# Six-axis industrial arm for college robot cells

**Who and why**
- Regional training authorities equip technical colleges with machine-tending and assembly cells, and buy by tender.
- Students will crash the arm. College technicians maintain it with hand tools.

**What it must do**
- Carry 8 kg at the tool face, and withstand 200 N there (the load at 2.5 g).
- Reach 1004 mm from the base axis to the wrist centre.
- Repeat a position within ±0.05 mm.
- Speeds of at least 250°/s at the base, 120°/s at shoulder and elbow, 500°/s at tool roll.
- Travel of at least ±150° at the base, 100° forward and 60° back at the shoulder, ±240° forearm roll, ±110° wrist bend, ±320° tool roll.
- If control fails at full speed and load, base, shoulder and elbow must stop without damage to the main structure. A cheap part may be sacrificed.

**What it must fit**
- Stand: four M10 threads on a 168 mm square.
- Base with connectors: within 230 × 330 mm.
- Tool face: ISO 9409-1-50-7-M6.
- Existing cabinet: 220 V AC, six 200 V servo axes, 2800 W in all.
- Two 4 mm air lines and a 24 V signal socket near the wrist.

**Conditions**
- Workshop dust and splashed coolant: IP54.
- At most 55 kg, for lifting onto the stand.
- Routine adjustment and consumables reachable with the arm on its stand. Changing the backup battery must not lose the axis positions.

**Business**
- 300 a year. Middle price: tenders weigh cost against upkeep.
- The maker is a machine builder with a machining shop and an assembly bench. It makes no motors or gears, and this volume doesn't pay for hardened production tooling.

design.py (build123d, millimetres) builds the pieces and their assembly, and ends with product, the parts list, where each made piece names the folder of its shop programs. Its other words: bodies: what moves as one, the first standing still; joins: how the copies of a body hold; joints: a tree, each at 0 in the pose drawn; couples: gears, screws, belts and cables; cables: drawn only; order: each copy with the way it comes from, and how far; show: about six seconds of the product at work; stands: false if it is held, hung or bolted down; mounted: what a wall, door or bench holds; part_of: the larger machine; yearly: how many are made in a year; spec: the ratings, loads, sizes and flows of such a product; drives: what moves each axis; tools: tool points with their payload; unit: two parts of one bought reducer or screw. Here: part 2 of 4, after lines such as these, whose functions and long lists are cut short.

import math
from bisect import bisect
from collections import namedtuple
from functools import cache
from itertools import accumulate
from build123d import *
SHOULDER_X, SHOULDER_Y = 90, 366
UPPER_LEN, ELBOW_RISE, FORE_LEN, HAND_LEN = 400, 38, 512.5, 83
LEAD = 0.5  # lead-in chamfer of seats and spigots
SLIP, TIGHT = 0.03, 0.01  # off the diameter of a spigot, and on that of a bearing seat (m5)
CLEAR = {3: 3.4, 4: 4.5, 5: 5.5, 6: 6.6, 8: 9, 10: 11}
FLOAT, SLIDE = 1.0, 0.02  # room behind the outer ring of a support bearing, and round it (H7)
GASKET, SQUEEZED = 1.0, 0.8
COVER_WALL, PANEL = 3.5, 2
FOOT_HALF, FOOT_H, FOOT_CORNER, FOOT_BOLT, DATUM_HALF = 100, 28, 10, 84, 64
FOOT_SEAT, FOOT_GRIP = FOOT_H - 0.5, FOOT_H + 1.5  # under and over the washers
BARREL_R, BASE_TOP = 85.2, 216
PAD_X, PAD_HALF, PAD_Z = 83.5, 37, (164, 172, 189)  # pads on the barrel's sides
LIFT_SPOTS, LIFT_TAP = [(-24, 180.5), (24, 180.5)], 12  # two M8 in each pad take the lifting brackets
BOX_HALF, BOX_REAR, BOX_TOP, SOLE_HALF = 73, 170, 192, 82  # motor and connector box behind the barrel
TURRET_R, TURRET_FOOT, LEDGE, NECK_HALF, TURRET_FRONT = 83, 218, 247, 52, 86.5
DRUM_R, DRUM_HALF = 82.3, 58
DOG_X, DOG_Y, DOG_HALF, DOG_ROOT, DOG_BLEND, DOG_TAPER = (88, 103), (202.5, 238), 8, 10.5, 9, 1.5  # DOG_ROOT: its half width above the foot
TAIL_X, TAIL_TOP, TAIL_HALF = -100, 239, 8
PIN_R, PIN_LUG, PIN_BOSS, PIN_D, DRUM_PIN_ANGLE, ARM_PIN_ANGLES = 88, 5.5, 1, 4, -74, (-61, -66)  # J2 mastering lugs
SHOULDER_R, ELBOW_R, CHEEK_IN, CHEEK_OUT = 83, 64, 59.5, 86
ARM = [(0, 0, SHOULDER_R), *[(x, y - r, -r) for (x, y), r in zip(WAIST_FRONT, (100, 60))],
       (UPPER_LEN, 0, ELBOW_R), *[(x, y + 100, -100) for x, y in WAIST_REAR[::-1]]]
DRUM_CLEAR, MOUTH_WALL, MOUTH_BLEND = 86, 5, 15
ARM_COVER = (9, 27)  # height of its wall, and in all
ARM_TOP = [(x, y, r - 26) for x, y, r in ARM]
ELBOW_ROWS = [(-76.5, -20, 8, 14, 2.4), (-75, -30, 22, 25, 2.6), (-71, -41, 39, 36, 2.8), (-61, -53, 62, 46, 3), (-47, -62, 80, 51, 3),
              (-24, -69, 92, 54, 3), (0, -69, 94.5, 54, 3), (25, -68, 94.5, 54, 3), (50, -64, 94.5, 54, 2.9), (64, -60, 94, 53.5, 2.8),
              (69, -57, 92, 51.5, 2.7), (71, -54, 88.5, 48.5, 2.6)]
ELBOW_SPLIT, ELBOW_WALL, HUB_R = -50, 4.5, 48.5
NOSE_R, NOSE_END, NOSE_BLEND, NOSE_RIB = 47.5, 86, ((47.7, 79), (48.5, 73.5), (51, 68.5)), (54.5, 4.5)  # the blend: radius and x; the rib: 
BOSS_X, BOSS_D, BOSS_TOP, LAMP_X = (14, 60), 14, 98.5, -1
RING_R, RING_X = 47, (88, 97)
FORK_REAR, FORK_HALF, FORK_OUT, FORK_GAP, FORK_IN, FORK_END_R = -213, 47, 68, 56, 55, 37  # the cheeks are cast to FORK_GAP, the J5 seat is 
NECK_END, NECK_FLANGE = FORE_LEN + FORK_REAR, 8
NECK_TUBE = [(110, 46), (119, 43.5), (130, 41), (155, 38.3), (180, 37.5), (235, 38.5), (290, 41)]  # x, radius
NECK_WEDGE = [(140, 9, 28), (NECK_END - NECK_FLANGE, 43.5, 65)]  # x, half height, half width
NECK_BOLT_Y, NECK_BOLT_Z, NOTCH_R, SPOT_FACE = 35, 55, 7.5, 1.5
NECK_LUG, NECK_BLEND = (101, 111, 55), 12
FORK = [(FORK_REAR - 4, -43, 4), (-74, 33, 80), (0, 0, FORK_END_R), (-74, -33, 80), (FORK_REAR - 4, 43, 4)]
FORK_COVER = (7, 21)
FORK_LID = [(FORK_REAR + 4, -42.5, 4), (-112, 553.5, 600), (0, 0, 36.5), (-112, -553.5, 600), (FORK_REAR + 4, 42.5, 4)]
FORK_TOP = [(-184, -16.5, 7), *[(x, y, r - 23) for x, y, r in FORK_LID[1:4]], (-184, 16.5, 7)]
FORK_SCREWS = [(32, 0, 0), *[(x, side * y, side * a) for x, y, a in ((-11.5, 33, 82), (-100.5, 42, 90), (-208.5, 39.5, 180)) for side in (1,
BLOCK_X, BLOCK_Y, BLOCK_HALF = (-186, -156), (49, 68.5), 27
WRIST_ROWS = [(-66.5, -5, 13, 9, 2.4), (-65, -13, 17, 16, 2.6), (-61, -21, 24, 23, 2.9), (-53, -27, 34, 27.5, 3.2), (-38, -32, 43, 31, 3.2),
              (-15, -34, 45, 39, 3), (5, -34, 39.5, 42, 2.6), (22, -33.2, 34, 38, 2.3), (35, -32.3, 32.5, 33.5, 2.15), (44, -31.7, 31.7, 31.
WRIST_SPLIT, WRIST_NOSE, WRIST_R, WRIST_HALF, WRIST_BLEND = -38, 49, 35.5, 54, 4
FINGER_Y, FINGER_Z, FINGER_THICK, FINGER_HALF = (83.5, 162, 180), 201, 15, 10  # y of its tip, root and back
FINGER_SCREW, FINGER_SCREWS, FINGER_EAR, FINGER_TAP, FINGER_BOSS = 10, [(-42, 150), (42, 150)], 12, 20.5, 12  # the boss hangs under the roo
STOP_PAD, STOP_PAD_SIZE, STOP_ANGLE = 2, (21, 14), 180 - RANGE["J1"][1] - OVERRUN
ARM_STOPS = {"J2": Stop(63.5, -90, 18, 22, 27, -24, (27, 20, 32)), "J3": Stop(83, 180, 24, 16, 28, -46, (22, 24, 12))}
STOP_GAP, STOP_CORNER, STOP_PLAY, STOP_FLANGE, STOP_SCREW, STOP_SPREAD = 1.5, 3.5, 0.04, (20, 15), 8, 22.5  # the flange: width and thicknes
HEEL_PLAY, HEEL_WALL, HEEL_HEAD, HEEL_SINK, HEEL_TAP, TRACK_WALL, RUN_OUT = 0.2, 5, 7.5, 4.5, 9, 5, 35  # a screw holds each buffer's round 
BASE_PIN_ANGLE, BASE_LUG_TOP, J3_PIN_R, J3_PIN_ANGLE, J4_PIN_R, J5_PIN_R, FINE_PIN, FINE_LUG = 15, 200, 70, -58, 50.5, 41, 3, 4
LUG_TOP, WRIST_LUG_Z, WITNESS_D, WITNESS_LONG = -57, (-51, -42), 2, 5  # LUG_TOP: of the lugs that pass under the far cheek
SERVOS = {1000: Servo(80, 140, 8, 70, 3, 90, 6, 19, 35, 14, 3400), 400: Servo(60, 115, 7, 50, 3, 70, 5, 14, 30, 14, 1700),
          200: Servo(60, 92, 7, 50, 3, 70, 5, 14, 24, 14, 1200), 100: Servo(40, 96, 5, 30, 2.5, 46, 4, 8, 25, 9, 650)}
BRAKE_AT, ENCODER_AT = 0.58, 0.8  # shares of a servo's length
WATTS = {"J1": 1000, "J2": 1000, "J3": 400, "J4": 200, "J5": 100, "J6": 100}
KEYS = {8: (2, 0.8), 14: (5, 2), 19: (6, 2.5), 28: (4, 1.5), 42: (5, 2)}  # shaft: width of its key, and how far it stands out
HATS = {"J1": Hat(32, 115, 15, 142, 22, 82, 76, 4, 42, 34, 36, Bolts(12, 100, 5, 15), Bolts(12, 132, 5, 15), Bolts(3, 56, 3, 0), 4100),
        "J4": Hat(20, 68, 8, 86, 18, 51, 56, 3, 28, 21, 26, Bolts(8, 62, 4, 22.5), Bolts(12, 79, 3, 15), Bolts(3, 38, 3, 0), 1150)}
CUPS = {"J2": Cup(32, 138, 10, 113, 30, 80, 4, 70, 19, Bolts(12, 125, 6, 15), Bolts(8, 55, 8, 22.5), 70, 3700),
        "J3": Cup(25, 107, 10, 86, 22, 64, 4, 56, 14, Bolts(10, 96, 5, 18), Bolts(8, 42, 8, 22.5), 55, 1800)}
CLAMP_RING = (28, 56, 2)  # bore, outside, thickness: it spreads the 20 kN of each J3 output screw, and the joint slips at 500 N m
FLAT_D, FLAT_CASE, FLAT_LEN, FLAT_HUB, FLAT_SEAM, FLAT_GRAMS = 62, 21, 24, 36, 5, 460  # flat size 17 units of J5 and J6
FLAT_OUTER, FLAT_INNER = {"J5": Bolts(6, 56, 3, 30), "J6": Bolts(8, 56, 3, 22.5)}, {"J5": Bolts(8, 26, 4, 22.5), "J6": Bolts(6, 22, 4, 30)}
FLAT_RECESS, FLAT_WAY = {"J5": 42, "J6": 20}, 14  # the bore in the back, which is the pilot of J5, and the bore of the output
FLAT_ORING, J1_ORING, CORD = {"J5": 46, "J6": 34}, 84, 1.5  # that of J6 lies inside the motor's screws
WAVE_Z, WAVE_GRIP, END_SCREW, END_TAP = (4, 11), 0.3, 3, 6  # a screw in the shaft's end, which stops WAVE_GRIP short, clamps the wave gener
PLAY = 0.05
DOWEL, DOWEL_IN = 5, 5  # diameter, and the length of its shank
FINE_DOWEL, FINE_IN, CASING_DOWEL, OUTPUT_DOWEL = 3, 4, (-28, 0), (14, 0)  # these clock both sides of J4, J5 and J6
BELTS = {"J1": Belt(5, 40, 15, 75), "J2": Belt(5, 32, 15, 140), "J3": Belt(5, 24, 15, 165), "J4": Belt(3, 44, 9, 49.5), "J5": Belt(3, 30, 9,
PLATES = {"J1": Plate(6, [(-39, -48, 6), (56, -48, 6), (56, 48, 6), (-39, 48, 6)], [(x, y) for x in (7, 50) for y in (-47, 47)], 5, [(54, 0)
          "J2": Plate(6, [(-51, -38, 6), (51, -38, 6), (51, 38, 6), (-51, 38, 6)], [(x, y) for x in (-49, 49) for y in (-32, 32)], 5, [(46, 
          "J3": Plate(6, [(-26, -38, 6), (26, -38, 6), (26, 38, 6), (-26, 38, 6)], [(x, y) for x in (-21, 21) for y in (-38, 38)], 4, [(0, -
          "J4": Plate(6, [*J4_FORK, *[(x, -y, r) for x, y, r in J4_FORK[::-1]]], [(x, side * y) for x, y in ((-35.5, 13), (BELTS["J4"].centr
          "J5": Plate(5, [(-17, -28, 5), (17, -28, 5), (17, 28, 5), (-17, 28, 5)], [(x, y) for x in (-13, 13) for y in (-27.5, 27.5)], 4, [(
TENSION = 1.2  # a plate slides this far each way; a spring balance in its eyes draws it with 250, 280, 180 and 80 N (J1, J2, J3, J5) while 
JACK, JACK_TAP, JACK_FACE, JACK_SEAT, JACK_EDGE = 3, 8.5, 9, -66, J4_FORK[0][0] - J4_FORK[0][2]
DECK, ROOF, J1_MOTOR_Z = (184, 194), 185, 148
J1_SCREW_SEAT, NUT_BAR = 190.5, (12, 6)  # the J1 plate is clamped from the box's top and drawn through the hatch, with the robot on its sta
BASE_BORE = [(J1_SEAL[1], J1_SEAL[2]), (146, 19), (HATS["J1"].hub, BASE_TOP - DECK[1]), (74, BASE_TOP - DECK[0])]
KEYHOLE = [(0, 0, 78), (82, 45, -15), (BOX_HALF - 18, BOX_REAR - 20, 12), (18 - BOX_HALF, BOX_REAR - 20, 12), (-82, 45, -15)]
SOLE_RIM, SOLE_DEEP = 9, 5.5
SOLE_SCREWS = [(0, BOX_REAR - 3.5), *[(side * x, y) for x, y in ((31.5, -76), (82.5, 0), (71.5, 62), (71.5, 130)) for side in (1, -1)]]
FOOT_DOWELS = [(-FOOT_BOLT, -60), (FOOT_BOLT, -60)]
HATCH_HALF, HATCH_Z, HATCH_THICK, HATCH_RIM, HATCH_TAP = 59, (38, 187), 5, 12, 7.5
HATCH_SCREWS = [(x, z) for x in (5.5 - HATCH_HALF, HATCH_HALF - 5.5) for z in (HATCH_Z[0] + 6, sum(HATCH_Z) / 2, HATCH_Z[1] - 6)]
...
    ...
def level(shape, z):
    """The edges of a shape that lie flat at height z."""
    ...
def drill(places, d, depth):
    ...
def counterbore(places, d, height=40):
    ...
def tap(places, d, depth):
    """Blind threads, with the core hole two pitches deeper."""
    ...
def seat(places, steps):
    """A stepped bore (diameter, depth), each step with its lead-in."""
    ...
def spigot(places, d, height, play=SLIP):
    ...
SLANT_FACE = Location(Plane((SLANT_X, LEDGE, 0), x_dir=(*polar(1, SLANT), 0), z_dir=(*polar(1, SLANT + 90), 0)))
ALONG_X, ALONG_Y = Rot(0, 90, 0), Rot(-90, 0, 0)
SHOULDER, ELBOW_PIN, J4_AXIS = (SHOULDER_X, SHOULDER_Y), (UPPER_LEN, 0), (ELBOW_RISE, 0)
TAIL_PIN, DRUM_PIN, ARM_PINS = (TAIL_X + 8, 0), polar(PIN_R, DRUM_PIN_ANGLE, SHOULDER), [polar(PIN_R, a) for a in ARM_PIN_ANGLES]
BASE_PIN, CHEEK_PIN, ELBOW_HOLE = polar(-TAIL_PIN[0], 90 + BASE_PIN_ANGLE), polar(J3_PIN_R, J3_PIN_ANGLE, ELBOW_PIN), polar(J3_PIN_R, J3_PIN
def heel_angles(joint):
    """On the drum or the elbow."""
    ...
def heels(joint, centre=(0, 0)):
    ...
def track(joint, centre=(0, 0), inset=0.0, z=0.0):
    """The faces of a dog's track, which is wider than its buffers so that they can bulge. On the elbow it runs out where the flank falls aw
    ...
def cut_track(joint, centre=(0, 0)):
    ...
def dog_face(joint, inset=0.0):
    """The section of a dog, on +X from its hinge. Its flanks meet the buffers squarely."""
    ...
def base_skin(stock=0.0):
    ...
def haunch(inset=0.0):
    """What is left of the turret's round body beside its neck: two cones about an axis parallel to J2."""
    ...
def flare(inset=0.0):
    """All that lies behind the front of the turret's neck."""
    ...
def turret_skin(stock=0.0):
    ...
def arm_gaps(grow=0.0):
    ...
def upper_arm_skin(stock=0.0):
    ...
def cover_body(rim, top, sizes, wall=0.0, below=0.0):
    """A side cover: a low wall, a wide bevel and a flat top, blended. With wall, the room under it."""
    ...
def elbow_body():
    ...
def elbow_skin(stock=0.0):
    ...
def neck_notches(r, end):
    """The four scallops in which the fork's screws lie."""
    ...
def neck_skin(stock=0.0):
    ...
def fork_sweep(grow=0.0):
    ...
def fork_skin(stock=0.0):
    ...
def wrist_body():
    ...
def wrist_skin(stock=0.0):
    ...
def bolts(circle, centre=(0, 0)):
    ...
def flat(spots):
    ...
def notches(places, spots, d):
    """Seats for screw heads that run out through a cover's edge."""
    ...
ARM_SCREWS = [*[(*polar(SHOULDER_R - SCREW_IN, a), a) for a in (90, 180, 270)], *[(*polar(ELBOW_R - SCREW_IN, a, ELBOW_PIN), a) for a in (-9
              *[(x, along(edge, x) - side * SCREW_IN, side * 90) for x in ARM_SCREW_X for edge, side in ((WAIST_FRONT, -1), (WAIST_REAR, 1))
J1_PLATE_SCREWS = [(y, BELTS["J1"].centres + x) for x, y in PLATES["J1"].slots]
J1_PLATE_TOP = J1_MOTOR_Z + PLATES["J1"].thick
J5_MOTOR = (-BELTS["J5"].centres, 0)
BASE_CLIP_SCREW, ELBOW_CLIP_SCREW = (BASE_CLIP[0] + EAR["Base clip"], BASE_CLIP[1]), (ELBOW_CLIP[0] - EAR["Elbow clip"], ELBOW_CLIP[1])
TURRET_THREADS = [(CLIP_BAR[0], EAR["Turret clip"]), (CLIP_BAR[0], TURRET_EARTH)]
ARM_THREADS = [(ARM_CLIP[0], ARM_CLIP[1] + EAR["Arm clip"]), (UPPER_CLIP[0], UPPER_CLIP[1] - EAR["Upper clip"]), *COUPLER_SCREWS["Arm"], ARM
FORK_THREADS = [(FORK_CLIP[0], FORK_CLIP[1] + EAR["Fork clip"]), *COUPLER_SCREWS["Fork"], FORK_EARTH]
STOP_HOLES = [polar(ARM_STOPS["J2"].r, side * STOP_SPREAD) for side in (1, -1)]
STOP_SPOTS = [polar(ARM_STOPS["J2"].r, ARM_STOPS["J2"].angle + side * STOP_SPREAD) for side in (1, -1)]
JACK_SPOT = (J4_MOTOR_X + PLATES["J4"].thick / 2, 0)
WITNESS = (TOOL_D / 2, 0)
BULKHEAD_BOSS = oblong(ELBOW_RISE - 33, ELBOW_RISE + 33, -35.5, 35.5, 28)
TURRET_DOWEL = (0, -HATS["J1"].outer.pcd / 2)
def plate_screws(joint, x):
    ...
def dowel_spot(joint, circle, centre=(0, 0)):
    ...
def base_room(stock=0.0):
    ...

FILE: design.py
@cache
def make_base():
    j1 = HATS["J1"]
    with BuildPart() as base:
        add(base_skin())
        add(base_room(), mode=CUT)
        seat(on("+Z", BASE_TOP), BASE_BORE)
        drill(on("+Z", DECK[1], bolts(j1.inner)), CLEAR[j1.inner.d], DECK[1] - DECK[0])
        drill(on("+Z", DECK[1], dowel_spot("J1", j1.inner)), DOWEL, DECK[1] - DECK[0])
        drill(on("+Z", FOOT_H, four(FOOT_BOLT, FOOT_BOLT)), CLEAR[10], FOOT_H)
        counterbore(on("+Z", FOOT_SEAT, four(FOOT_BOLT, FOOT_BOLT)), 21, 3)
        drill(on("-Z", 0, FOOT_DOWELS), 8, 12)
        add(slab(KEYHOLE, 0, SOLE_DEEP, -SOLE_RIM), mode=CUT)
        tap(on("-Z", SOLE_DEEP, SOLE_SCREWS), 4, 9)
        counterbore(on("+Z", J1_SCREW_SEAT, J1_PLATE_SCREWS), 11, 3)
        drill(on("+Z", J1_SCREW_SEAT, J1_PLATE_SCREWS), CLEAR[PLATES["J1"].screw], J1_SCREW_SEAT - J1_PLATE_TOP)
        tap(on("+Z", FINGER_Z, FINGER_SCREWS), FINGER_SCREW, FINGER_TAP)
        tap(on("-Z", BASE_CLIP_Z, [BASE_CLIP_SCREW]), 4, 7.5)
        tap(on("+X", PAD_X, LIFT_SPOTS) + on("-X", -PAD_X, LIFT_SPOTS), 8, LIFT_TAP)
        tap(on("+Y", BOX_REAR, HATCH_SCREWS), 4, HATCH_TAP)
        drill(on("+Z", BASE_LUG_TOP, [BASE_PIN]), PIN_D + 0.1, 8)  # for a stepped pin that drops through the turret's tail
    return base.part


def turret_room(stock=0.0):
    wall, stop = TURRET_WALL, ARM_STOPS["J2"]
    with BuildPart() as room:
        with Locations(Pos(0, TURRET_FLOOR, 0) * ALONG_Y):
            Cylinder(TURRET_R - wall, 80, align=UP)
        with Locations((0, -3, 0)):
            add(haunch(wall + 2), mode=KEEP)
        add(slab(oblong(-20, TURRET_FRONT - wall - 3, TURRET_FLOOR + 6, SHOULDER_Y + 10, 10), wall - NECK_HALF + 1, NECK_HALF - wall - 1) & flare(wall + 1))
        for side in (1, -1):
            counterbore(on("+Z" if side > 0 else "-Z", side * (DRUM_HALF - wall - 2), [SHOULDER]), 2 * (DRUM_CLEAR + wall))
        with Locations((*SHOULDER, wall - DRUM_HALF)):
            Cylinder(DRUM_R - wall + 0.5, 2 * (DRUM_HALF - wall), align=UP)
        counterbore(on("+Z", WEB_Z["J2"] + 3, [SHOULDER]), DRUM_BORE[1][0] + 12)
        counterbore(on("+Z", WEB_Z["J2"] - stock, [SHOULDER]), 72)
        counterbore(on("-Z", IDLE_BORE[1][1] - DRUM_HALF, [SHOULDER]), 2 * HUB_R)
        trough = arc_slot(stop.r, heel_angles("J2"), stop.track + 2 * TRACK_WALL, SHOULDER, stop.floor + TRACK_WALL)
        add(Solid.extrude(trough, (0, 0, -DRUM_HALF)), mode=CUT)
        drill(on("+Z", stop.floor + HEEL_TAP + 4, heels("J2", SHOULDER)), 12, HEEL_TAP)
        add(SLANT_FACE * Plane.XZ.location * slab(oblong(CLIP_BAR[0] - CLIP_BAR[1] / 2, CLIP_BAR[0] + CLIP_BAR[1] / 2, CLIP_BAR_Z - 13, CLIP_BAR_Z, 1.5), -100, 100), mode=CUT)
        add(SLANT_FACE * block((-60, 260), (-100, 100), (-11, 90)), mode=CUT)
        add(SLANT_FACE * slab(oblong(*BACK_WINDOW[:2], -BACK_WINDOW[2], BACK_WINDOW[2], 10), -14, 4))
    return room.part


@cache
def make_turret():
    j1, j2 = HATS["J1"], CUPS["J2"]
    with BuildPart() as turret:
        add(turret_skin())
        add(turret_room(), mode=CUT)
        add(block((0, DOG_X[0]), (0, TURRET_FOOT), (-20, 20)), mode=CUT)
        seat(on("-Y", TURRET_FOOT), TURRET_BORE)
        tap(on("-Y", J1_SEAT, bolts(j1.outer)), j1.outer.d, 9.5)
        drill(on("-Y", J1_SEAT, [TURRET_DOWEL]), DOWEL, DOWEL_IN + 3)
        drill(on("-Y", TURRET_FOOT, [TAIL_PIN]), PIN_D + 2, TAIL_TOP - TURRET_FOOT + 1)
        seat(on("+Z", DRUM_HALF, [SHOULDER]), DRUM_BORE)
        drill(on("+Z", OUTPUT_Z["J2"], bolts(j2.inner, SHOULDER)), CLEAR[j2.inner.d], OUTPUT_Z["J2"] - WEB_Z["J2"])
        drill(on("+Z", OUTPUT_Z["J2"], dowel_spot("J2", j2.inner, SHOULDER)), DOWEL, OUTPUT_Z["J2"] - WEB_Z["J2"])
        seat(on("-Z", -DRUM_HALF, [SHOULDER]), IDLE_BORE)
        drill(on("-Z", -DRUM_HALF, [DRUM_PIN]), PIN_D + 0.1, 14)
        cut_track("J2", SHOULDER)
        tap([SLANT_FACE * Pos(*spot) for spot in BACK_SCREWS], 4, 7)
        tap([SLANT_FACE * Pos(*spot, CLIP_BAR_Z) for spot in TURRET_THREADS], 4, 7.5)
    return turret.part


def motor_window(joint, x):
    half = SERVOS[WATTS[joint]].frame / 2 + 1.5
    return oblong(x - half - TENSION, x + half + TENSION, -half, half, 5)


def upper_arm_room():
    with BuildPart() as room:
        add(slab(ARM, -CHEEK_IN - 2.5, CHEEK_IN, ARM_WALL - 0.8))
        for gap in arm_gaps(MOUTH_WALL):
            add(gap, mode=CUT)
        add(block((-100, 500), (-100, 100), (-CHEEK_IN - 5, -CHEEK_IN)), mode=CUT)
        fillet(room.edges(), 4)
        for joint, x in MOTOR_X.items():
            add(slab(motor_window(joint, x), CHEEK_IN - 6, ARM_SEAT + 2))
        add(slab(oblong(*FAR_WINDOW, 12), -ARM_SEAT - 2, 6 - CHEEK_IN))
    return room.part


@cache
def make_upper_arm():
    web = ARM_SEAT - CHEEK_IN
    with BuildPart() as arm:
        add(upper_arm_skin())
        add(upper_arm_room(), mode=CUT)
        for side, way in (("+Z", 1), ("-Z", -1)):
            add(slab(ARM, *sorted((way * ARM_SEAT, way * CHEEK_OUT)), ARM_RIM), mode=CUT)
            tap(on(side, way * CHEEK_OUT, flat(ARM_SCREWS)), 4, 10)
        for joint, centre in (("J2", (0, 0)), ("J3", ELBOW_PIN)):
            unit = CUPS[joint]
            seat(on("+Z", ARM_SEAT, [centre]), [(unit.body, web)])
            drill(on("+Z", ARM_SEAT, bolts(unit.outer, centre)), unit.outer.d, web)
            tap(on("+Z", ARM_SEAT, plate_screws(joint, MOTOR_X[joint])), PLATES[joint].screw, PLATE_TAP[joint])
            seat(on("-Z", -ARM_SEAT, [centre]), [(HUB_PILOT, web)])
            drill(on("-Z", -ARM_SEAT, bolts(HUB_BOLTS, centre)), HUB_BOLTS.d, web)
        tap(on("-Z", -ARM_SEAT, ARM_THREADS), 4, 7.5)
        extrude(Pos(0, 0, -ARM_SEAT) * Rot(0, 0, ARM_STOPS["J2"].angle) * dog_face("J2"), web, dir=(0, 0, 1), mode=CUT)
        drill(on("-Z", -ARM_SEAT, STOP_SPOTS), STOP_SCREW, web)
        drill(on("-Z", -CHEEK_IN - 13, [*ARM_PINS, CHEEK_PIN]), PIN_D + 0.1, 13 + PIN_BOSS)
    return arm.part


def cover_room(rim, top, sizes, screws, d, stock=0.0):
    """The room under a side cover, but for a boss at each screw."""
    with BuildPart() as room:
        add(cover_body(rim, top, sizes, COVER_WALL, stock + 1))
        with Locations(*on("+Z", -stock - 2, flat(screws))):
            Cone(d + 3, d + 4, 30, align=UP, mode=CUT)
    return room.part


def side_cover(rim, top, sizes, screws, d):
    with BuildPart() as cover:
        add(cover_body(rim, top, sizes))
        add(cover_room(rim, top, sizes, screws, d), mode=CUT)
        notches(on("+Z", COVER_SEAT, flat(screws)), screws, 2 * d)
        drill(on("+Z", COVER_SEAT, flat(screws)), CLEAR[d], COVER_SEAT)
    return cover.part


@cache
def make_near_cover():
    return side_cover(ARM, ARM_TOP, ARM_COVER, ARM_SCREWS, 4)


@cache
def make_far_cover():
    with BuildPart() as cover:
        add(mirror(make_near_cover(), Plane.XZ, mode=Mode.PRIVATE))
    return cover.part


@cache
def make_fork_cover():
    return side_cover(FORK_LID, FORK_TOP, FORK_COVER, FORK_SCREWS, 3)


def hollowed(rows, wall, first):
    """The rows of the room inside a sculpted body that is closed at its -X end."""
    out = []
    for k, (x, y0, y1, half, n) in enumerate(rows):
        a, b = rows[max(k - 1, 0)], rows[min(k + 1, len(rows) - 1)]
        steep = [abs(b[i] - a[i]) / (b[0] - a[0]) for i in (1, 2, 3)]
        back = sum(s / math.hypot(1, s) for s in steep) / 3 if k else 1
        dy0, dy1, dz = [wall * (math.hypot(1, s) - back * s) for s in steep]
        out.append((x + wall * back, y0 + dy0, y1 - dy1, half - dz, n))
    return out[:first]


def elbow_room(stock=0.0):
    with BuildPart() as room:
        add(sculpted([(x, y0 + ELBOW_WALL, y1 - ELBOW_WALL - 1, half - ELBOW_WALL, n) for x, y0, y1, half, n in ELBOW_ROWS[3:-2]], 12))
        add(block((ELBOW_SPLIT - 4, BULKHEAD[0] + 1.5), (-80, 110), (-60, 60)), mode=KEEP)
        counterbore(on("+Z", WEB_Z["J3"] + 0.5), 2 * HUB_R - 1)
        counterbore(on("+Z", WEB_Z["J3"] - stock), CLAMP_RING[1] + 1)
        counterbore(on("-Z", IDLE_BORE[1][1] - DRUM_HALF), 2 * HUB_R - 1)
        floor = ARM_STOPS["J3"].floor
        add(Solid.extrude(track("J3", inset=-ELBOW_WALL, z=floor + ELBOW_WALL)[0], (0, 0, -20)), mode=CUT)
        counterbore(on("-Z", floor + HEEL_TAP + 4, heels("J3")[:1]), 14)
        face = BULKHEAD[0] - stock
        add(Plane.YZ * slab(BULKHEAD_BOSS, face, face + 5), mode=CUT)
        counterbore(on("+X", face, [spot for spot in PILLARS if spot[0] < 0]), 10, 5)
        counterbore(on("+X", ELBOW_SPLIT - 5, flat(ELBOW_CAP_SCREWS)), 10, 19)
        counterbore(on("+Y", BOSS_TOP - 13, [(BOSS_X[0], 0)]), BOSS_D - 2, 10)
    return room.part


@cache
def make_elbow():
    j3, j4 = CUPS["J3"], HATS["J4"]
    with BuildPart() as elbow:
        add(elbow_skin())
        add(elbow_room(), mode=CUT)
        seat(on("+Z", DRUM_HALF), ELBOW_BORE)
        drill(on("+Z", OUTPUT_Z["J3"], bolts(j3.inner)), CLEAR[j3.inner.d], OUTPUT_Z["J3"] - WEB_Z["J3"])
        drill(on("+Z", OUTPUT_Z["J3"], dowel_spot("J3", j3.inner)), DOWEL, OUTPUT_Z["J3"] - WEB_Z["J3"])
        seat(on("-Z", -DRUM_HALF), IDLE_BORE)
        cut_track("J3")
        drill(on("-Z", LUG_TOP, [ELBOW_HOLE]), PIN_D + 0.1, 7)
        seat(on("+X", NOSE_END, [J4_AXIS]), NOSE_BORE)
        drill(on("+X", BULKHEAD[1], dowel_spot("J4", j4.inner, J4_AXIS)), FINE_DOWEL, BULKHEAD[1] - BULKHEAD[0])
        drill(on("+X", NOSE_END, [(ELBOW_RISE + J4_PIN_R, 0)]), FINE_PIN + 0.1, 8)
        drill(on("+X", BULKHEAD[1], bolts(j4.inner, J4_AXIS)), CLEAR[j4.inner.d], BULKHEAD[1] - BULKHEAD[0])
        drill(on("-X", BULKHEAD[0], PILLARS), 4, ELBOW_ROWS[-1][0] - BULKHEAD[0])  # tapped through from the front
        tap(on("-X", ELBOW_SPLIT, flat(ELBOW_CAP_SCREWS)), 3, 9)
        tap(on("+Y", BOSS_TOP, [(x, 0) for x in BOSS_X]), 4, 7)
        counterbore(on("+Y", LAMP_SEAT, [(LAMP_X, 0)]), 10, 5)
        drill(on("+Y", LAMP_SEAT, [(LAMP_X, 0)]), 6, 7)
        counterbore(on("-Y", JACK_SEAT, [JACK_SPOT]), JACK_FACE, 5)
        drill(on("-Y", JACK_SEAT, [JACK_SPOT]), CLEAR[JACK], 6)
    return elbow.part


def cap_room(rows, split, screws, stock=0.0):
    with BuildPart() as room:
        add(sculpted(hollowed(rows, COVER_WALL, 7), 20))
        with Locations(*on("-X", split + stock + 1, flat(screws))):
            Cone(7, 8, 32, align=UP, mode=CUT)
    return room.part


def end_cap(body, rows, split, screws):
    """The rear end of a sculpted link."""
    seat_x = split - SQUEEZED - CAP_SEAT
    with BuildPart() as cap:
        add(body & block((-100, split - SQUEEZED), (-100, 100), (-70, 70)))
        add(cap_room(rows, split, screws), mode=CUT)
        notches(on("-X", seat_x, flat(screws)), [(y, z, -way) for y, z, way in screws], 6)
        drill(on("-X", seat_x, flat(screws)), CLEAR[3], CAP_SEAT)
    return cap.part


@cache
def make_elbow_cap():
    return end_cap(elbow_body(), ELBOW_ROWS, ELBOW_SPLIT, ELBOW_CAP_SCREWS)


@cache
def make_wrist_cap():
    return end_cap(wrist_body(), WRIST_ROWS, WRIST_SPLIT, WRIST_CAP_SCREWS)


def neck_room():
    wall, (x0, y0, z0), (x1, y1, z1) = NECK_WALL, *NECK_WEDGE
    bore = NECK_BORE / 2 - 2
    with BuildPart() as room:
        with Locations(ALONG_X):
            add(turned([(0, RING_X[1] - 4), (bore, RING_X[1] - 4), (bore, NECK_TUBE[0][0] + 2), *[(r - wall, x) for x, r in NECK_TUBE[2:-1]], (NECK_TUBE[-1][1] - wall, x1 - 1),
                        (NECK_WAY / 2, x1 - 1), (NECK_WAY / 2, NECK_END + 8), (0, NECK_END + 8)]))
        ends = [(x, along(((x0, y0), (x1, y1)), x) - wall, along(((x0, z0), (x1, z1)), x) - wall) for x in (x0 + 10, x1 - 0.5)]
        add(stacked(*[Plane.YZ.offset(x) * outline(oblong(-y, y, -z, z, 3)) for x, y, z in ends]))
        add(neck_notches(NOTCH_R + wall, x1), mode=CUT)
    return room.part


@cache
def make_neck():
    with BuildPart() as neck:
        add(neck_skin())
        spigot(on("+X", NECK_END), NECK_PILOT, 3)
        add(neck_room(), mode=CUT)
        seat(on("-X", RING_X[1]), [(NECK_BORE, 5)])
        tap(on("-X", RING_X[1], bolts(HATS["J4"].outer)), HATS["J4"].outer.d, 9)
        drill(on("-X", RING_X[1], dowel_spot("J4", HATS["J4"].outer)), FINE_DOWEL, FINE_IN + 1)
        drill(on("-X", NECK_LUG[0] - 1, [(J4_PIN_R, 0)]), FINE_PIN + 0.1, NECK_LUG[1] - NECK_LUG[0] + 2)
        counterbore(on("-X", NECK_END - NECK_FLANGE, four(NECK_BOLT_Y, NECK_BOLT_Z)), 2 * NOTCH_R - 1, SPOT_FACE + 1)
        drill(on("+X", NECK_END, four(NECK_BOLT_Y, NECK_BOLT_Z)), CLEAR[6], NECK_FLANGE)
        drill(on("+X", NECK_END, [NECK_DOWEL]), DOWEL, NECK_FLANGE + 1)
    return neck.part


def fork_room():
    wall, inner = FORK_WALL, FORK_OUT - FORK_WALL - 1
    with BuildPart() as room:
        rear = oblong(FORK_REAR + 8, 0, wall - FORK_HALF, FORK_HALF - wall, 4)
        add(slab([rear[0], *[(x, y, r - wall) for x, y, r in FORK[1:4]], rear[3]], -inner, inner))
        add(fork_sweep(wall), mode=CUT)
        add(block((-52, 50), (-50, 50), (-70, 70)), mode=CUT)
        for y, z in four(NECK_BOLT_Y, NECK_BOLT_Z):
            add(block((FORK_REAR, FORK_REAR + 20), (y - math.copysign(7, y), 2 * y), (z - math.copysign(7, z), 2 * z)), mode=CUT)
        for side, way in (("+Z", 1), ("-Z", -1)):
            counterbore(on(side, way * (FORK_OUT - 13), flat(FORK_SCREWS[3:5])), 10)
        counterbore(on("-Z", 11 - FORK_OUT, FORK_THREADS), 10)
        counterbore(on("+Y", FORK_HALF - 11, BLOCK_SCREWS), 9)
        x, (half_x, half_y) = J5_MOTOR[0], FORK_POCKET
        add(slab(oblong(x - half_x - 5, x + half_x + 5, -FORK_HALF - 5, FORK_HALF + 5, 4), FORK_SEAT - 8, FORK_OUT), mode=CUT)
        add(slab(motor_window("J5", x), FORK_SEAT - 9, FORK_SEAT + 2))
        add(slab(oblong(*FORK_WINDOW, 8), -FORK_OUT - 4, 1 - inner))
        add(Plane.XZ * slab(oblong(*BLOCK_POCKET[:2], -BLOCK_POCKET[2], BLOCK_POCKET[2], 4.5), -BLOCK_Y[0] - 4, wall + 1 - FORK_HALF))
    return room.part

def fork_pocket():
    return oblong(J5_MOTOR[0] - FORK_POCKET[0], J5_MOTOR[0] + FORK_POCKET[0], -FORK_POCKET[1], FORK_POCKET[1], 6.5)


@cache
def make_fork():
    web = FORK_SEAT - FORK_IN
    with BuildPart() as fork:
        add(fork_skin())
        add(fork_room(), mode=CUT)
        seat(on("-X", FORK_REAR), [(NECK_PILOT, 8)])
        tap(on("-X", FORK_REAR, four(NECK_BOLT_Y, NECK_BOLT_Z)), 6, 14)
        drill(on("-X", FORK_REAR, [NECK_DOWEL]), DOWEL, 8)
        for side, way in (("+Z", 1), ("-Z", -1)):
            tap(on(side, way * FORK_OUT, flat(FORK_SCREWS)), 3, 7)
        add(slab(HOUSING_POCKET, FORK_SEAT, FORK_OUT), mode=CUT)
        seat(on("+Z", FORK_SEAT), [(FLAT_RECESS["J5"], web)])
        drill(on("+Z", FORK_SEAT, bolts(FLAT_OUTER["J5"])), CLEAR[3], web)
        drill(on("+Z", FORK_SEAT, [CASING_DOWEL]), FINE_DOWEL, web)
        add(slab(fork_pocket(), FORK_SEAT, FORK_OUT), mode=CUT)
        drill(on("+Z", FORK_SEAT, plate_screws("J5", J5_MOTOR[0])), PLATES["J5"].screw, 8)
        seat(on("-Z", -FORK_OUT), STUB_SEAT)
        drill(on("-Z", -FORK_SEAT, bolts(STUB_BOLTS)), STUB_BOLTS.d, web)
        tap(on("-Z", -FORK_OUT, FORK_THREADS), 4, 7.5)
        drill(on("-Z", -FORK_OUT, [(0, J5_PIN_R)]), FINE_PIN + 0.1, FORK_OUT - FORK_GAP)
        tap(on("+Y", BLOCK_Y[0], BLOCK_SCREWS), 3, 7)
    return fork.part


def wrist_room(stock=0.0):
    half = WRIST_ROOM
    with BuildPart() as room:
        add(Plane.YZ * slab(oblong(-half, half, -half, half, 8.5), -10, J6_MOTOR_X - stock))
        add(Plane.YZ * slab(oblong(-half, WRIST_LOFT, -half, half, 8.5), WRIST_SPLIT - 6, -3))
        with Locations(*on("+Z", WRIST_IDLE[1][1] - WRIST_HALF)):
            Cylinder(WRIST_R - 6, 30, align=UP)
    return room.part


@cache
def make_wrist():
    motor, j5 = J6_MOTOR, FLAT_INNER["J5"]
    with BuildPart() as wrist:
        add(wrist_skin())
        add(wrist_room(), mode=CUT)
        seat(on("-X", J6_MOTOR_X) + on("+X", WRIST_NOSE), [(motor.pilot, (WRIST_NOSE - J6_MOTOR_X) / 2)])  # one bore centres the J6 motor and its reducer
        drill(on("+X", WRIST_NOSE, ring(4, motor.pcd, 45)), motor.screw, WRIST_NOSE - J6_MOTOR_X)
        tap(on("+X", WRIST_NOSE, bolts(FLAT_OUTER["J6"])), 3, 10)
        drill(on("+X", WRIST_NOSE, [CASING_DOWEL]), FINE_DOWEL, FINE_IN + 1)
        drill(on("+X", WRIST_NOSE, [WITNESS]), WITNESS_D, WITNESS_LONG)
        seat(on("+Z", WRIST_HALF), WRIST_BORE)
        drill(on("+Z", FORK_IN - FLAT_LEN, bolts(j5)), CLEAR[j5.d], 8)
        drill(on("+Z", FORK_IN - FLAT_LEN, [OUTPUT_DOWEL]), FINE_DOWEL, 8)
        drill(on("+Z", FORK_IN - FLAT_LEN), WRIST_DATUM, 8)
        drill(on("-Z", WRIST_LUG_Z[0], [(0, J5_PIN_R)]), FINE_PIN + 0.1, WRIST_LUG_Z[1] - WRIST_LUG_Z[0])
        seat(on("-Z", -WRIST_HALF), WRIST_IDLE[:2])
        counterbore(on("-Z", WRIST_WEB), WRIST_IDLE[2][0], 5)
        tap(on("-X", WRIST_SPLIT, flat(WRIST_CAP_SCREWS)), 3, 6.5)
    return wrist.part


# ================================================================ turned pieces: half sections (radius, z, chamfer), from the bore round the outside
def hub_section(bearing, pilot, flange, thick, bore, reach, cheek):
    """A hollow hub that stands on a cheek (z = 0) with a bearing pressed on up to its collar. The outer ring slides, so that the reducer alone locates the joint."""
    seat_r, collar = (bearing[0] + TIGHT) / 2, bearing[0] / 2 + (bearing[1] - bearing[0]) / 7
    return [(bore / 2, thick, 1), (bore / 2, -reach - bearing[2], 1), (seat_r, -reach - bearing[2], LEAD), (seat_r, -reach), (collar, -reach), (collar, -cheek),
            ((pilot - SLIP) / 2, -cheek, LEAD), ((pilot - SLIP) / 2, 0), (flange / 2, 0, 0.3), (flange / 2, thick, LEAD)]


def sleeve_section(unit):
    tube, length = unit.bore / 2 - 1, unit.neck + unit.thick + unit.rise + unit.tail + 10
    return [(tube - 1.6, 4, 1), (tube - 1.6, -length, LEAD), (tube, -length, 0.3), (tube, -4), (tube + 0.96, -4, LEAD), (tube + 0.96, 0),
            (unit.sleeve.pcd / 2 + 5, 0, 0.3), (unit.sleeve.pcd / 2 + 5, 4, LEAD)]


SUPPORT_HUB = hub_section(ARM_BEARING, HUB_PILOT, HUB_FLANGE, HUB_THICK, HUB_BORE, ARM_SEAT - DRUM_HALF, ARM_SEAT - CHEEK_IN - 0.5)
WRIST_STUB = hub_section(WRIST_BEARING, STUB_PILOT, STUB_FLANGE, STUB_THICK, STUB_BORE, FORK_SEAT - WRIST_HALF, FORK_SEAT - FORK_GAP - 0.5)
RING_THICK, TOOL_BACK = RING_X[1] - RING_X[0], WRIST_NOSE + FLAT_LEN - HAND_LEN
ROLL_RING = [(HATS["J4"].boss / 2, RING_THICK + 3, LEAD), (HATS["J4"].boss / 2, 0, LEAD), (RING_R, 0, LEAD), (RING_R, RING_THICK, 0.8), ((NECK_BORE - SLIP) / 2, RING_THICK),
             ((NECK_BORE - SLIP) / 2, RING_THICK + 3, LEAD)]
HOUSING_Z = (FORK_IN - 2 - FORK_SEAT, J5_PULLEY_Z - FORK_SEAT)
HOUSING_R = (INPUT_BEARING[1] - TIGHT) / 2  # N7
HOUSING_PILOT = (FLAT_RECESS["J5"] - SLIP) / 2
INPUT_HOUSING = [(HOUSING_R, HOUSING_Z[1], 0.3), (HOUSING_R, HOUSING_Z[1] - INPUT_BEARING[2]), (HOUSING_R - 1.5, HOUSING_Z[1] - INPUT_BEARING[2]),
                 (HOUSING_R - 1.5, HOUSING_Z[0] + INPUT_BEARING[2]), (HOUSING_R, HOUSING_Z[0] + INPUT_BEARING[2]), (HOUSING_R, HOUSING_Z[0], 0.3),
                 (HOUSING_PILOT, HOUSING_Z[0], LEAD), (HOUSING_PILOT, 0), (FLAT_D / 2, 0, 0.3), (FLAT_D / 2, HOUSING_THICK, 0.3), (14, HOUSING_THICK), (14, HOUSING_Z[1], 0.3)]
JOURNAL_R = (INPUT_BEARING[0] - SLIP) / 2  # the inner rings are bonded with retaining compound, which leaves the small bearings their play
SHAFT_R, COLLAR_R, COLLAR_Z = INPUT_BEARING[0] / 2, 5.5, FORK_IN - FORK_SEAT - WAVE_HUB["J5"][0]
SHAFT_Z = (FORK_IN - FORK_SEAT - WAVE_HUB["J5"][1] + WAVE_GRIP, J5_PULLEY_Z + J5_HUB + BELTS["J5"].width + 4 - FORK_SEAT)
INPUT_SHAFT = [(0, SHAFT_Z[1]), (0, SHAFT_Z[0]), (JOURNAL_R, SHAFT_Z[0], 0.3), (JOURNAL_R, COLLAR_Z), (COLLAR_R, COLLAR_Z), (COLLAR_R, HOUSING_Z[0]),
               (JOURNAL_R, HOUSING_Z[0]), (JOURNAL_R, SHAFT_Z[1], LEAD)]
KEY_SEAT = KEYS[2 * SHAFT_R][0] - 2 * TIGHT  # P9
KEY_Z = ((SHAFT_Z[0] + COLLAR_Z) / 2, SHAFT_Z[1] - 6.5)
TOOL_FLANGE = [(TOOL_RECESS[0] / 2, 0, LEAD), (TOOL_RECESS[0] / 2, -TOOL_RECESS[1]), (6, -TOOL_RECESS[1]), (6, TOOL_BACK), (FLAT_HUB / 2, TOOL_BACK), (FLAT_HUB / 2, TOOL_BACK - 2, LEAD),
               (21, TOOL_BACK - 2, 0.3), (21, -TOOL_THICK), ((TOOL_D - SLIP) / 2, -TOOL_THICK, LEAD), ((TOOL_D - SLIP) / 2, 0, 0.8)]


def jacks(circle):
    """Two threads between a hub's screws, which press it off its cheek."""
    return ring(2, circle.pcd, circle.start + 180 / circle.count)


def flanged(profile, top, circle, d=0, spots=()):
    """A turned piece with a circle of screw holes, and further holes of d."""
    with BuildPart() as piece:
        revolve(half_section(profile), Axis.Z)
        drill(on("+Z", top, bolts(circle)), CLEAR[circle.d], top)
        if spots:
            drill(on("+Z", top, spots), d, top)
    return piece.part


@cache
def make_support_hub():
    return flanged(SUPPORT_HUB, HUB_THICK, HUB_BOLTS, HUB_BOLTS.d, jacks(HUB_BOLTS))


@cache
def make_wrist_stub():
    return flanged(WRIST_STUB, STUB_THICK, STUB_BOLTS, STUB_BOLTS.d, jacks(STUB_BOLTS))


@cache
def make_roll_ring():
    return flanged(ROLL_RING, RING_THICK, HATS["J4"].outer, FINE_DOWEL, dowel_spot("J4", HATS["J4"].outer))


@cache
def make_input_housing():
    with BuildPart() as housing:
        add(flanged(INPUT_HOUSING, HOUSING_THICK, FLAT_OUTER["J5"], FINE_DOWEL, [CASING_DOWEL]))
        add(block((HOUSING_FLAT, FLAT_D), (-FLAT_D, FLAT_D), HOUSING_Z), mode=CUT)
    return housing.part


@cache
def make_j1_sleeve():
    return flanged(sleeve_section(HATS["J1"]), 4, HATS["J1"].sleeve)


@cache
def make_j4_sleeve():
    return flanged(sleeve_section(HATS["J4"]), 4, HATS["J4"].sleeve)


@cache
def make_input_shaft():
    width, proud = KEYS[2 * SHAFT_R]
    with BuildPart() as shaft:
        revolve(half_section(INPUT_SHAFT), Axis.Z)
        with BuildSketch(Plane.YZ.offset(SHAFT_R + proud - width)):  # DIN 6885 A 2 x 2
            with Locations(*[(0, z) for z in KEY_Z]):
                SlotOverall(INPUT_KEY, KEY_SEAT, rotation=90)
        extrude(amount=width, mode=CUT)
        tap(on("-Z", SHAFT_Z[0]), END_SCREW, END_TAP)
    return shaft.part


@cache
def make_tool_flange():
    (dowel, *threaded), j6 = bolts(TOOL_BOLTS), FLAT_INNER["J6"]
    with BuildPart() as flange:
        revolve(half_section(TOOL_FLANGE), Axis.Z)
        drill(on("+Z", 0, threaded), TOOL_BOLTS.d, TOOL_THICK)
        drill(on("+Z", 0, [dowel]), TOOL_BOLTS.d, TOOL_DOWEL_DEEP)
        drill(on("+Z", 0, [dowel]), TOOL_BOLTS.d - 0.2, TOOL_DOWEL_DEEP + 0.5)
        with Locations(*on("+Z", -TOOL_RECESS[1], bolts(j6))):
            CounterSinkHole(CLEAR[j6.d] / 2, SUNK_D / 2, 6, counter_sink_angle=90)
        drill(on("+Z", -TOOL_RECESS[1], [OUTPUT_DOWEL]), FINE_DOWEL, 6)
        drill(on("+Z", 0, [WITNESS]), WITNESS_D, WITNESS_LONG)
    return flange.part


# ================================================================ milled and cut pieces
@cache
def make_service_block():
    """Stands on z = 0, with its ports toward +X."""
    high = BLOCK_Y[1] - BLOCK_Y[0]
    with BuildPart() as body:
        extrude(outline(oblong(*BLOCK_X, -BLOCK_HALF, BLOCK_HALF, 3)), high)
        fillet(level(body.part, high), 2)
        extrude(outline(oblong(*BLOCK_POCKET[:2], -BLOCK_POCKET[2], BLOCK_POCKET[2], 4.5)), BLOCK_POCKET[3], mode=CUT)
        drill(on("+Z", high, BLOCK_SCREWS), CLEAR[3], high)
        counterbore(on("+Z", high - 5.5, BLOCK_SCREWS), 6)
        for d, spots in ((5, (-PORT_Z, PORT_Z)), (8, (0,))):
            drill(on("+X", BLOCK_X[1], [(y, PORT_Y - BLOCK_Y[0]) for y in spots]), d, BLOCK_X[1] - BLOCK_POCKET[1] + 2)
    return body.part


def motor_plate(joint):
    plate, motor = PLATES[joint], SERVOS[WATTS[joint]]
    with BuildPart() as piece:
        with BuildSketch():
            add(outline(plate.outline))
            with Locations(*plate.slots):
                SlotCenterToCenter(2 * TENSION, CLEAR[plate.screw], mode=CUT)
            if plate.eyes:
                with Locations(*plate.eyes):
                    Circle((plate.thick + 0.5) / 2, mode=CUT)
        extrude(amount=plate.thick)
        if not plate.eyes:
            tap(on("-X", JACK_EDGE, [(0, plate.thick / 2)]), JACK, JACK_TAP)
        seat(on("-Z", 0), [(motor.pilot, plate.thick)])
        drill(on("-Z", 0, ring(4, motor.pcd, 45)), motor.screw, plate.thick)
    return piece.part


def make_j1_motor_plate():
    return motor_plate("J1")


def make_j2_motor_plate():
    return motor_plate("J2")


def make_j3_motor_plate():
    return motor_plate("J3")


def make_j4_motor_plate():
    return motor_plate("J4")


def make_j5_motor_plate():
    return motor_plate("J5")


def panel(edge, thick, holes, window=None):
    """A flat piece; holes: {diameter: spots}."""
    with BuildPart() as piece:
        with BuildSketch():
            add(edge)
            if window:
                add(window, mode=CUT)
            for d, spots in holes.items():
                with Locations(*spots):
                    Circle(d / 2, mode=CUT)
        extrude(amount=thick)
    return piece.part


BACK_EDGE = oblong(*BACK_COVER, -BACK_HALF, BACK_HALF, 6)
HATCH_EDGE = oblong(-HATCH_HALF, HATCH_HALF, *HATCH_Z, 6)
SOCKET_SCREWS = [spot for s in SOCKETS.values() for spot in four(s.holes / 2, s.holes / 2, s.at)]
BOARD_SCREWS, HOLDER_SCREWS = four(*BOARD_HOLES, BOARD_AT), [(HOLDER_AT[0] + x, HOLDER_AT[1]) for x in (-HOLDER[0] / 2 - 4, HOLDER[0] / 2 + 4)]
HATCH_THREADS = {3: SOCKET_SCREWS + BOARD_SCREWS + HOLDER_SCREWS, 5: [*AIR_AT, EARTH_AT]}


def make_turret_cover():
    return panel(outline(BACK_EDGE), PANEL, {CLEAR[4]: BACK_SCREWS})


def make_bottom_plate():
    return panel(outline(KEYHOLE, 0.5 - SOLE_RIM), PANEL, {CLEAR[4]: SOLE_SCREWS})


def make_connector_plate():
    return panel(outline(HATCH_EDGE), HATCH_THICK, {CLEAR[4]: HATCH_SCREWS, **{s.d + 0.5: [s.at] for s in SOCKETS.values()}, **HATCH_THREADS})


def make_harness_bridge():
    ears = [(0, z) for _, z in PILLARS[2:]]
    edge = [(*ELBOW_CLIP, 4), (*ears[0], 5.5), (0, 0, BRIDGE_HOLE / 2 + 4), (*ears[1], 5.5)]
    return panel(outline(edge), PANEL, {CLEAR[4]: ears, BRIDGE_HOLE: [(0, 0)], CLINCH_HOLE: [ELBOW_CLIP_SCREW]})


def make_clamp_ring():
    bore, outside, thick = CLAMP_RING
    return panel(Face(Wire.make_circle(outside / 2)), thick, {bore: [(0, 0)], CLEAR[CUPS["J3"].inner.d]: bolts(CUPS["J3"].inner)})


def make_battery_board():
    return panel(outline(oblong(-BOARD[0] / 2, BOARD[0] / 2, -BOARD[1] / 2, BOARD[1] / 2, 2)), BOARD[2], {3.2: four(*BOARD_HOLES)})


@cache
def make_arm_gasket():
    return panel(outline(ARM, 0.2), GASKET, {4.2: flat(ARM_SCREWS)}, outline(ARM, ARM_RIM))


@cache
def make_fork_gasket():
    with BuildSketch() as window:
        add(outline(FORK_LID, COVER_WALL))
        with Locations(*flat(FORK_SCREWS)):
            Circle(3.8, mode=CUT)
        with Locations((FORK_REAR, FORK_SCREWS[-1][1] - 4), (FORK_REAR, 4 - FORK_SCREWS[-1][1])):
            Rectangle(16, 16, mode=CUT)
    return panel(outline(FORK_LID), GASKET, {3.2: flat(FORK_SCREWS)}, window.faces().sort_by(SortBy.AREA)[-1])


def make_block_gasket():
    return panel(outline(oblong(*BLOCK_X, -BLOCK_HALF, BLOCK_HALF, 3)), GASKET, {3.2: BLOCK_SCREWS}, outline(oblong(*BLOCK_POCKET[:2], -BLOCK_POCKET[2], BLOCK_POCKET[2], 4.5)))


def make_turret_gasket():
    return panel(outline(BACK_EDGE), GASKET, {4.2: BACK_SCREWS}, outline(oblong(*BACK_WINDOW[:2], -BACK_WINDOW[2], BACK_WINDOW[2], 10)))


def make_bottom_gasket():
    return panel(outline(KEYHOLE, 0.5 - SOLE_RIM), GASKET, {4.2: SOLE_SCREWS}, outline(KEYHOLE))


def make_connector_gasket():
    return panel(outline(HATCH_EDGE), GASKET, {4.2: HATCH_SCREWS}, outline(oblong(HATCH_RIM - HATCH_HALF, HATCH_HALF - HATCH_RIM, HATCH_Z[0] + HATCH_RIM, HATCH_Z[1] - HATCH_RIM, 6)))


def cap_gasket(cap):
    rim = cap.faces().filter_by(Plane.YZ).sort_by(Axis.X)[-1]
    with BuildPart() as gasket:
        extrude(Plane.YZ.offset(rim.center().X).to_local_coords(rim), GASKET, dir=(0, 0, 1))
    return gasket.part


def make_elbow_gasket():
    return cap_gasket(make_elbow_cap())


def make_wrist_gasket():
    return cap_gasket(make_wrist_cap())


NUT_HOLES = [(x, 0) for x, _ in PLATES["J1"].slots[::2]]


def make_nut_bar():
    return panel(outline([(*spot, NUT_BAR[0] / 2) for spot in NUT_HOLES]), NUT_BAR[1], {PLATES["J1"].screw: NUT_HOLES})


def finger_flank(y):
    """Half the stop finger's width where the dog meets its pad."""
    turn = math.radians(STOP_ANGLE)
    return y * math.tan(turn) - (DOG_HALF + STOP_PAD) / math.cos(turn)


def make_stop_finger():
    """Its ears reach forward to their screws, so that it is as long as the box allows."""
    (tip, root, back), (x, y), ear = FINGER_Y, FINGER_SCREWS[1], FINGER_EAR
    knee = tip + (FINGER_HALF - finger_flank(tip)) / math.tan(math.radians(STOP_ANGLE))
    side = [(finger_flank(tip), tip), (FINGER_HALF, knee), (FINGER_HALF, root), (x - ear - 6, root), (x - ear, y - ear), (x + ear, y - ear), (x + ear, root), (x - ear / 2, back)]
    with BuildPart() as finger:
        with BuildSketch() as plan:
            Polygon(*side, *[(-u, v) for u, v in side[::-1]], align=None)
            fillet(plan.vertices().filter_by_position(Axis.Y, y - ear - 1, back + 1), 6)
        extrude(amount=FINGER_THICK)
        drill(on("+Z", FINGER_THICK, FINGER_SCREWS), CLEAR[FINGER_SCREW], FINGER_THICK)
    return finger.part


def stop_flange(inset=0.0):
    return arc_slot(ARM_STOPS["J2"].r, (-STOP_SPREAD, STOP_SPREAD), STOP_FLANGE[0] - 2 * inset)


def make_stop_dog():
    """Its flange lies on the far cheek at z = 0, and its stem fits the cheek's window."""
    with BuildPart() as dog:
        extrude(stop_flange(), STOP_FLANGE[1], dir=(0, 0, -1))
        extrude(dog_face("J2", STOP_PLAY), ARM_SEAT + ARM_STOPS["J2"].floor - STOP_GAP, dir=(0, 0, 1))
        drill(on("+Z", 0, STOP_HOLES), CLEAR[STOP_SCREW], STOP_FLANGE[1])
    return dog.part


def buffer_face(joint, inset=0.0):
    """Its round heel lies about the origin, and its nose looks toward +X."""
    long, wide, _ = ARM_STOPS[joint].buffer
    return outline([(0, 0, wide / 2), (long - 1, 1 - wide / 2, 1), (long - 1, wide / 2 - 1, 1)], inset)


def stop_buffer(joint):
    high = ARM_STOPS[joint].buffer[2]
    with BuildPart() as buffer:
        extrude(buffer_face(joint), high)
        drill(on("+Z", high), CLEAR[4], high)
        counterbore(on("+Z", high - HEEL_SINK), HEEL_HEAD)
    return buffer.part


def make_arm_buffer():
    return stop_buffer("J2")


def make_elbow_buffer():
    return stop_buffer("J3")


def make_stop_pad():
    return panel(outline(oblong(0, STOP_PAD_SIZE[0], 0, STOP_PAD_SIZE[1], 1.5)), STOP_PAD, {})


# ================================================================ bought pieces, to their catalogue sizes
def keyed(d, z0, z1, play=0.0):
    """A shaft's key, or with play its keyway, toward +X."""
    width, proud = KEYS[d]
    return block((d / 2 - 1, d / 2 + proud + 2 * play), (-width / 2, width / 2), (z0, z1))


def servo_section(motor, grooves):
    half, corner = motor.frame / 2, motor.pcd / 8 ** 0.5
    with BuildSketch() as face:
        Rectangle(motor.frame, motor.frame)
        chamfer(face.vertices(), motor.frame / 14)
        if grooves:
            r = motor.screw * 0.8 + 0.9
            with Locations(*four(corner + half, corner + half)):
                RectangleRounded(2 * (half + r), 2 * (half + r), r, mode=CUT)
    return face.sketch


def plug_places(motor):
    """The power and the encoder socket, on the brake's back, beside the encoder."""
    return on("-Z", -ENCODER_AT * motor.length, [(motor.frame / 2 - motor.plug / 2 - 1.5, side * (motor.plug / 2 + 1.5)) for side in (1, -1)])


def socket_nose(size, k):
    """For power (k = 0) it is square with one corner cut off, for the encoder round with a flat: a plug goes on one way only, and neither goes on the other's."""
    half, r = size / 2 - 1.2, size / 2 - 0.8
    if k:
        return Solid.make_cylinder(r, 5) & block((-r, r - 1), (-r, r), (0, 5))
    return Solid.extrude(Face(Wire.make_polygon([(-half, -half), (half, -half), (half, half - 2), (half - 2, half), (-half, half)])), (0, 0, 5))


@cache
def make_stator(watts):
    motor = SERVOS[watts]
    rear = BRAKE_AT * motor.length
    with BuildPart() as stator:
        extrude(servo_section(motor, False), -motor.flange)
        extrude(servo_section(motor, True), -rear)
        spigot(on("+Z", 0), motor.pilot, motor.boss, SLIDE)
        drill(on("+Z", 0, ring(4, motor.pcd, 45)), CLEAR[motor.screw], motor.flange)
        drill(on("+Z", motor.boss), motor.shaft + PLAY, rear + motor.boss)
        drill(on("+Z", motor.boss), motor.shaft + 2 + PLAY, 2 * motor.flange + motor.boss)
        drill(on("+Z", PLAY - 2 * motor.flange), motor.frame / 2 + 1, rear - 2 * motor.flange - 6 + 2 * PLAY)
    return stator.part


@cache
def make_brake(watts):
    motor = SERVOS[watts]
    with BuildPart() as brake:
        extrude(Pos(0, 0, -BRAKE_AT * motor.length) * servo_section(motor, True), (BRAKE_AT - ENCODER_AT) * motor.length)
        drill(on("+Z", 0), motor.shaft + 1, motor.length)
        add([place * socket_nose(motor.plug, k) for k, place in enumerate(plug_places(motor))])
    return brake.part


@cache
def make_encoder(watts):
    motor = SERVOS[watts]
    r, front = motor.frame / 2 - 2.5, -ENCODER_AT * motor.length
    with BuildPart() as encoder:
        revolve(half_section([(0, front - 8), (motor.shaft / 2 + 0.5, front - 8), (motor.shaft / 2 + 0.5, front), (r, front), (r, -motor.length, 2), (0, -motor.length)]), Axis.Z)
        add(block((motor.frame / 2 - motor.plug - 2.5, 50), (-50, 50), (0, -200)), mode=CUT)
    return encoder.part


@cache
def make_rotor(watts):
    motor = SERVOS[watts]
    r, drum, end = motor.shaft / 2, (6 - BRAKE_AT * motor.length, -2 * motor.flange), -ENCODER_AT * motor.length - 7
    shoulder = motor.boss + SHOULDER_OUT
    with BuildPart() as rotor:
        revolve(half_section([(0, end), (r, end), (r, drum[0]), (motor.frame / 4, drum[0]), (motor.frame / 4, drum[1]), (r + 1, drum[1]), (r + 1, shoulder), (r, shoulder),
                              (r, motor.reach, LEAD), (0, motor.reach)]), Axis.Z)
        add(keyed(motor.shaft, motor.reach / 2 - 1, motor.reach - 1))
        if motor == J6_MOTOR:
            drill(on("+Z", motor.reach), END_SCREW, END_TAP)
    return rotor.part


PLUG_LONG = 13


@cache
def make_plug(size, k):
    """Its lead leaves toward +X."""
    with BuildPart() as plug:
        extrude(outline(oblong(-size / 2, size / 2, -size / 2, size / 2, 1)), PLUG_LONG)
        with Locations(*on("+X", size / 2, [(0, PLUG_LONG - 4)])):
            Cylinder(3.5, 1.2, align=UP)
        add(socket_nose(size - 3 * TIGHT, k), mode=CUT)
    return plug.part


def groove(z, bore):
    """For an O-ring, in a face that looks down."""
    add(turned([(bore / 2, z), (bore / 2 + 2, z), (bore / 2 + 2, z + 0.77 * CORD), (bore / 2, z + 0.77 * CORD)]), mode=CUT)


@cache
def make_hat(joint, part):
    """Hollow strain wave unit; z = 0 is the face of its hub, the circular spline."""
    u = HATS[joint]
    top, race, shaft, cup = u.neck + u.thick, u.hub / 2 + 2.5, u.shaft / 2, u.cup / 2
    hole = (DOWEL, DOWEL_IN) if joint == "J1" else (FINE_DOWEL, FINE_IN)
    with BuildPart() as piece:
        if part == "hub":
            revolve(half_section([(shaft + PLAY, 0), ((u.hub - SLIP) / 2, 0, LEAD), ((u.hub - SLIP) / 2, u.neck + 3), (race, u.neck + 3), (race, top - 6), (cup + PLAY, top - 6),
                                  (cup + PLAY, 5), (shaft + PLAY, 5)]), Axis.Z)
            drill(on("-Z", 0, bolts(u.inner)), u.inner.d, 12)
            drill(on("-Z", 0, dowel_spot(joint, u.inner)), *hole)
            if joint == "J1":
                groove(0, J1_ORING)
        elif part == "ring":
            roof = top - 6 + PLAY
            revolve(half_section([(u.hub / 2 + PLAY, u.neck), ((u.ring - SLIP) / 2, u.neck, LEAD), ((u.ring - SLIP) / 2, top, LEAD), ((u.boss - SLIP) / 2, top),
                                  ((u.boss - SLIP) / 2, top + u.rise, LEAD), (u.bore / 2, top + u.rise), (u.bore / 2, top - 2), (shaft + PLAY, top - 2), (shaft + PLAY, roof),
                                  (cup - 1, roof), (cup - 1, 5.5), (cup, 5.5), (cup, roof), (race + PLAY, roof), (race + PLAY, u.neck + 3 - PLAY),
                                  (u.hub / 2 + PLAY, u.neck + 3 - PLAY)]), Axis.Z)
            drill(on("+Z", top, bolts(u.outer)), CLEAR[u.outer.d], u.thick)
            drill(on("+Z", top + u.rise, bolts(u.sleeve)), u.sleeve.d, 7.5)
            drill(on("+Z", top, dowel_spot(joint, u.outer)), *hole)
        else:
            revolve(half_section([(u.bore / 2, -u.tail), (shaft, -u.tail, LEAD), (shaft, 5 + PLAY), (cup - 1 - PLAY, 5 + PLAY), (cup - 1 - PLAY, 14), (shaft, 14),
                                  (shaft, top - 2 - PLAY), (u.bore / 2, top - 2 - PLAY)]), Axis.Z)
            add(keyed(u.shaft, 1 - u.tail, BELTS[joint].width + 3 - u.tail))
    return piece.part


@cache
def make_cup(joint, part):
    """Strain wave unit with an input shaft; z = 0 is the seat of its flange."""
    u = CUPS[joint]
    out, race, shaft, face = (u.output - SLIP) / 2, u.body / 2 - 6, u.shaft / 2, -u.long - u.nose
    with BuildPart() as piece:
        if part == "casing":
            revolve(half_section([(out + PLAY, -u.long), ((u.body - SLIP) / 2, -u.long, 1), ((u.body - SLIP) / 2, 0), (u.flange / 2, 0), (u.flange / 2, u.thick, LEAD), (u.cover / 2, u.thick),
                                  (u.cover / 2, ARM_PULLEY - 1, 1), (shaft + PLAY, ARM_PULLEY - 1), (shaft + PLAY, 6), (out + PLAY, 6), (out + PLAY, 14 - u.long), (race, 14 - u.long),
                                  (race, 4 - u.long), (out + PLAY, 4 - u.long)]), Axis.Z)
            drill(on("+Z", u.thick, bolts(u.outer)), CLEAR[u.outer.d], u.thick)
        elif part == "output":
            low, high = 4 - u.long + PLAY, 14 - u.long - PLAY
            revolve(half_section([(0, face), (out, face, LEAD), (out, low), (race - PLAY, low), (race - PLAY, high), (out, high), (out, 5.5), (out - 1, 5.5), (out - 1, high), (0, high)]), Axis.Z)
            drill(on("-Z", face, bolts(u.inner)), u.inner.d, 16)
            drill(on("-Z", face, dowel_spot(joint, u.inner)), DOWEL, DOWEL_IN)
            groove(face, u.oring)
        else:
            end = ARM_PULLEY + BELTS[joint].width + 4
            revolve(half_section([(0, 14 - u.long), (shaft, 14 - u.long), (shaft, -5), (out - 1 - PLAY, -5), (out - 1 - PLAY, 6 - PLAY), (shaft, 6 - PLAY), (shaft, end, LEAD), (0, end)]), Axis.Z)
            add(keyed(u.shaft, ARM_PULLEY + 1, end - 1))
    return piece.part
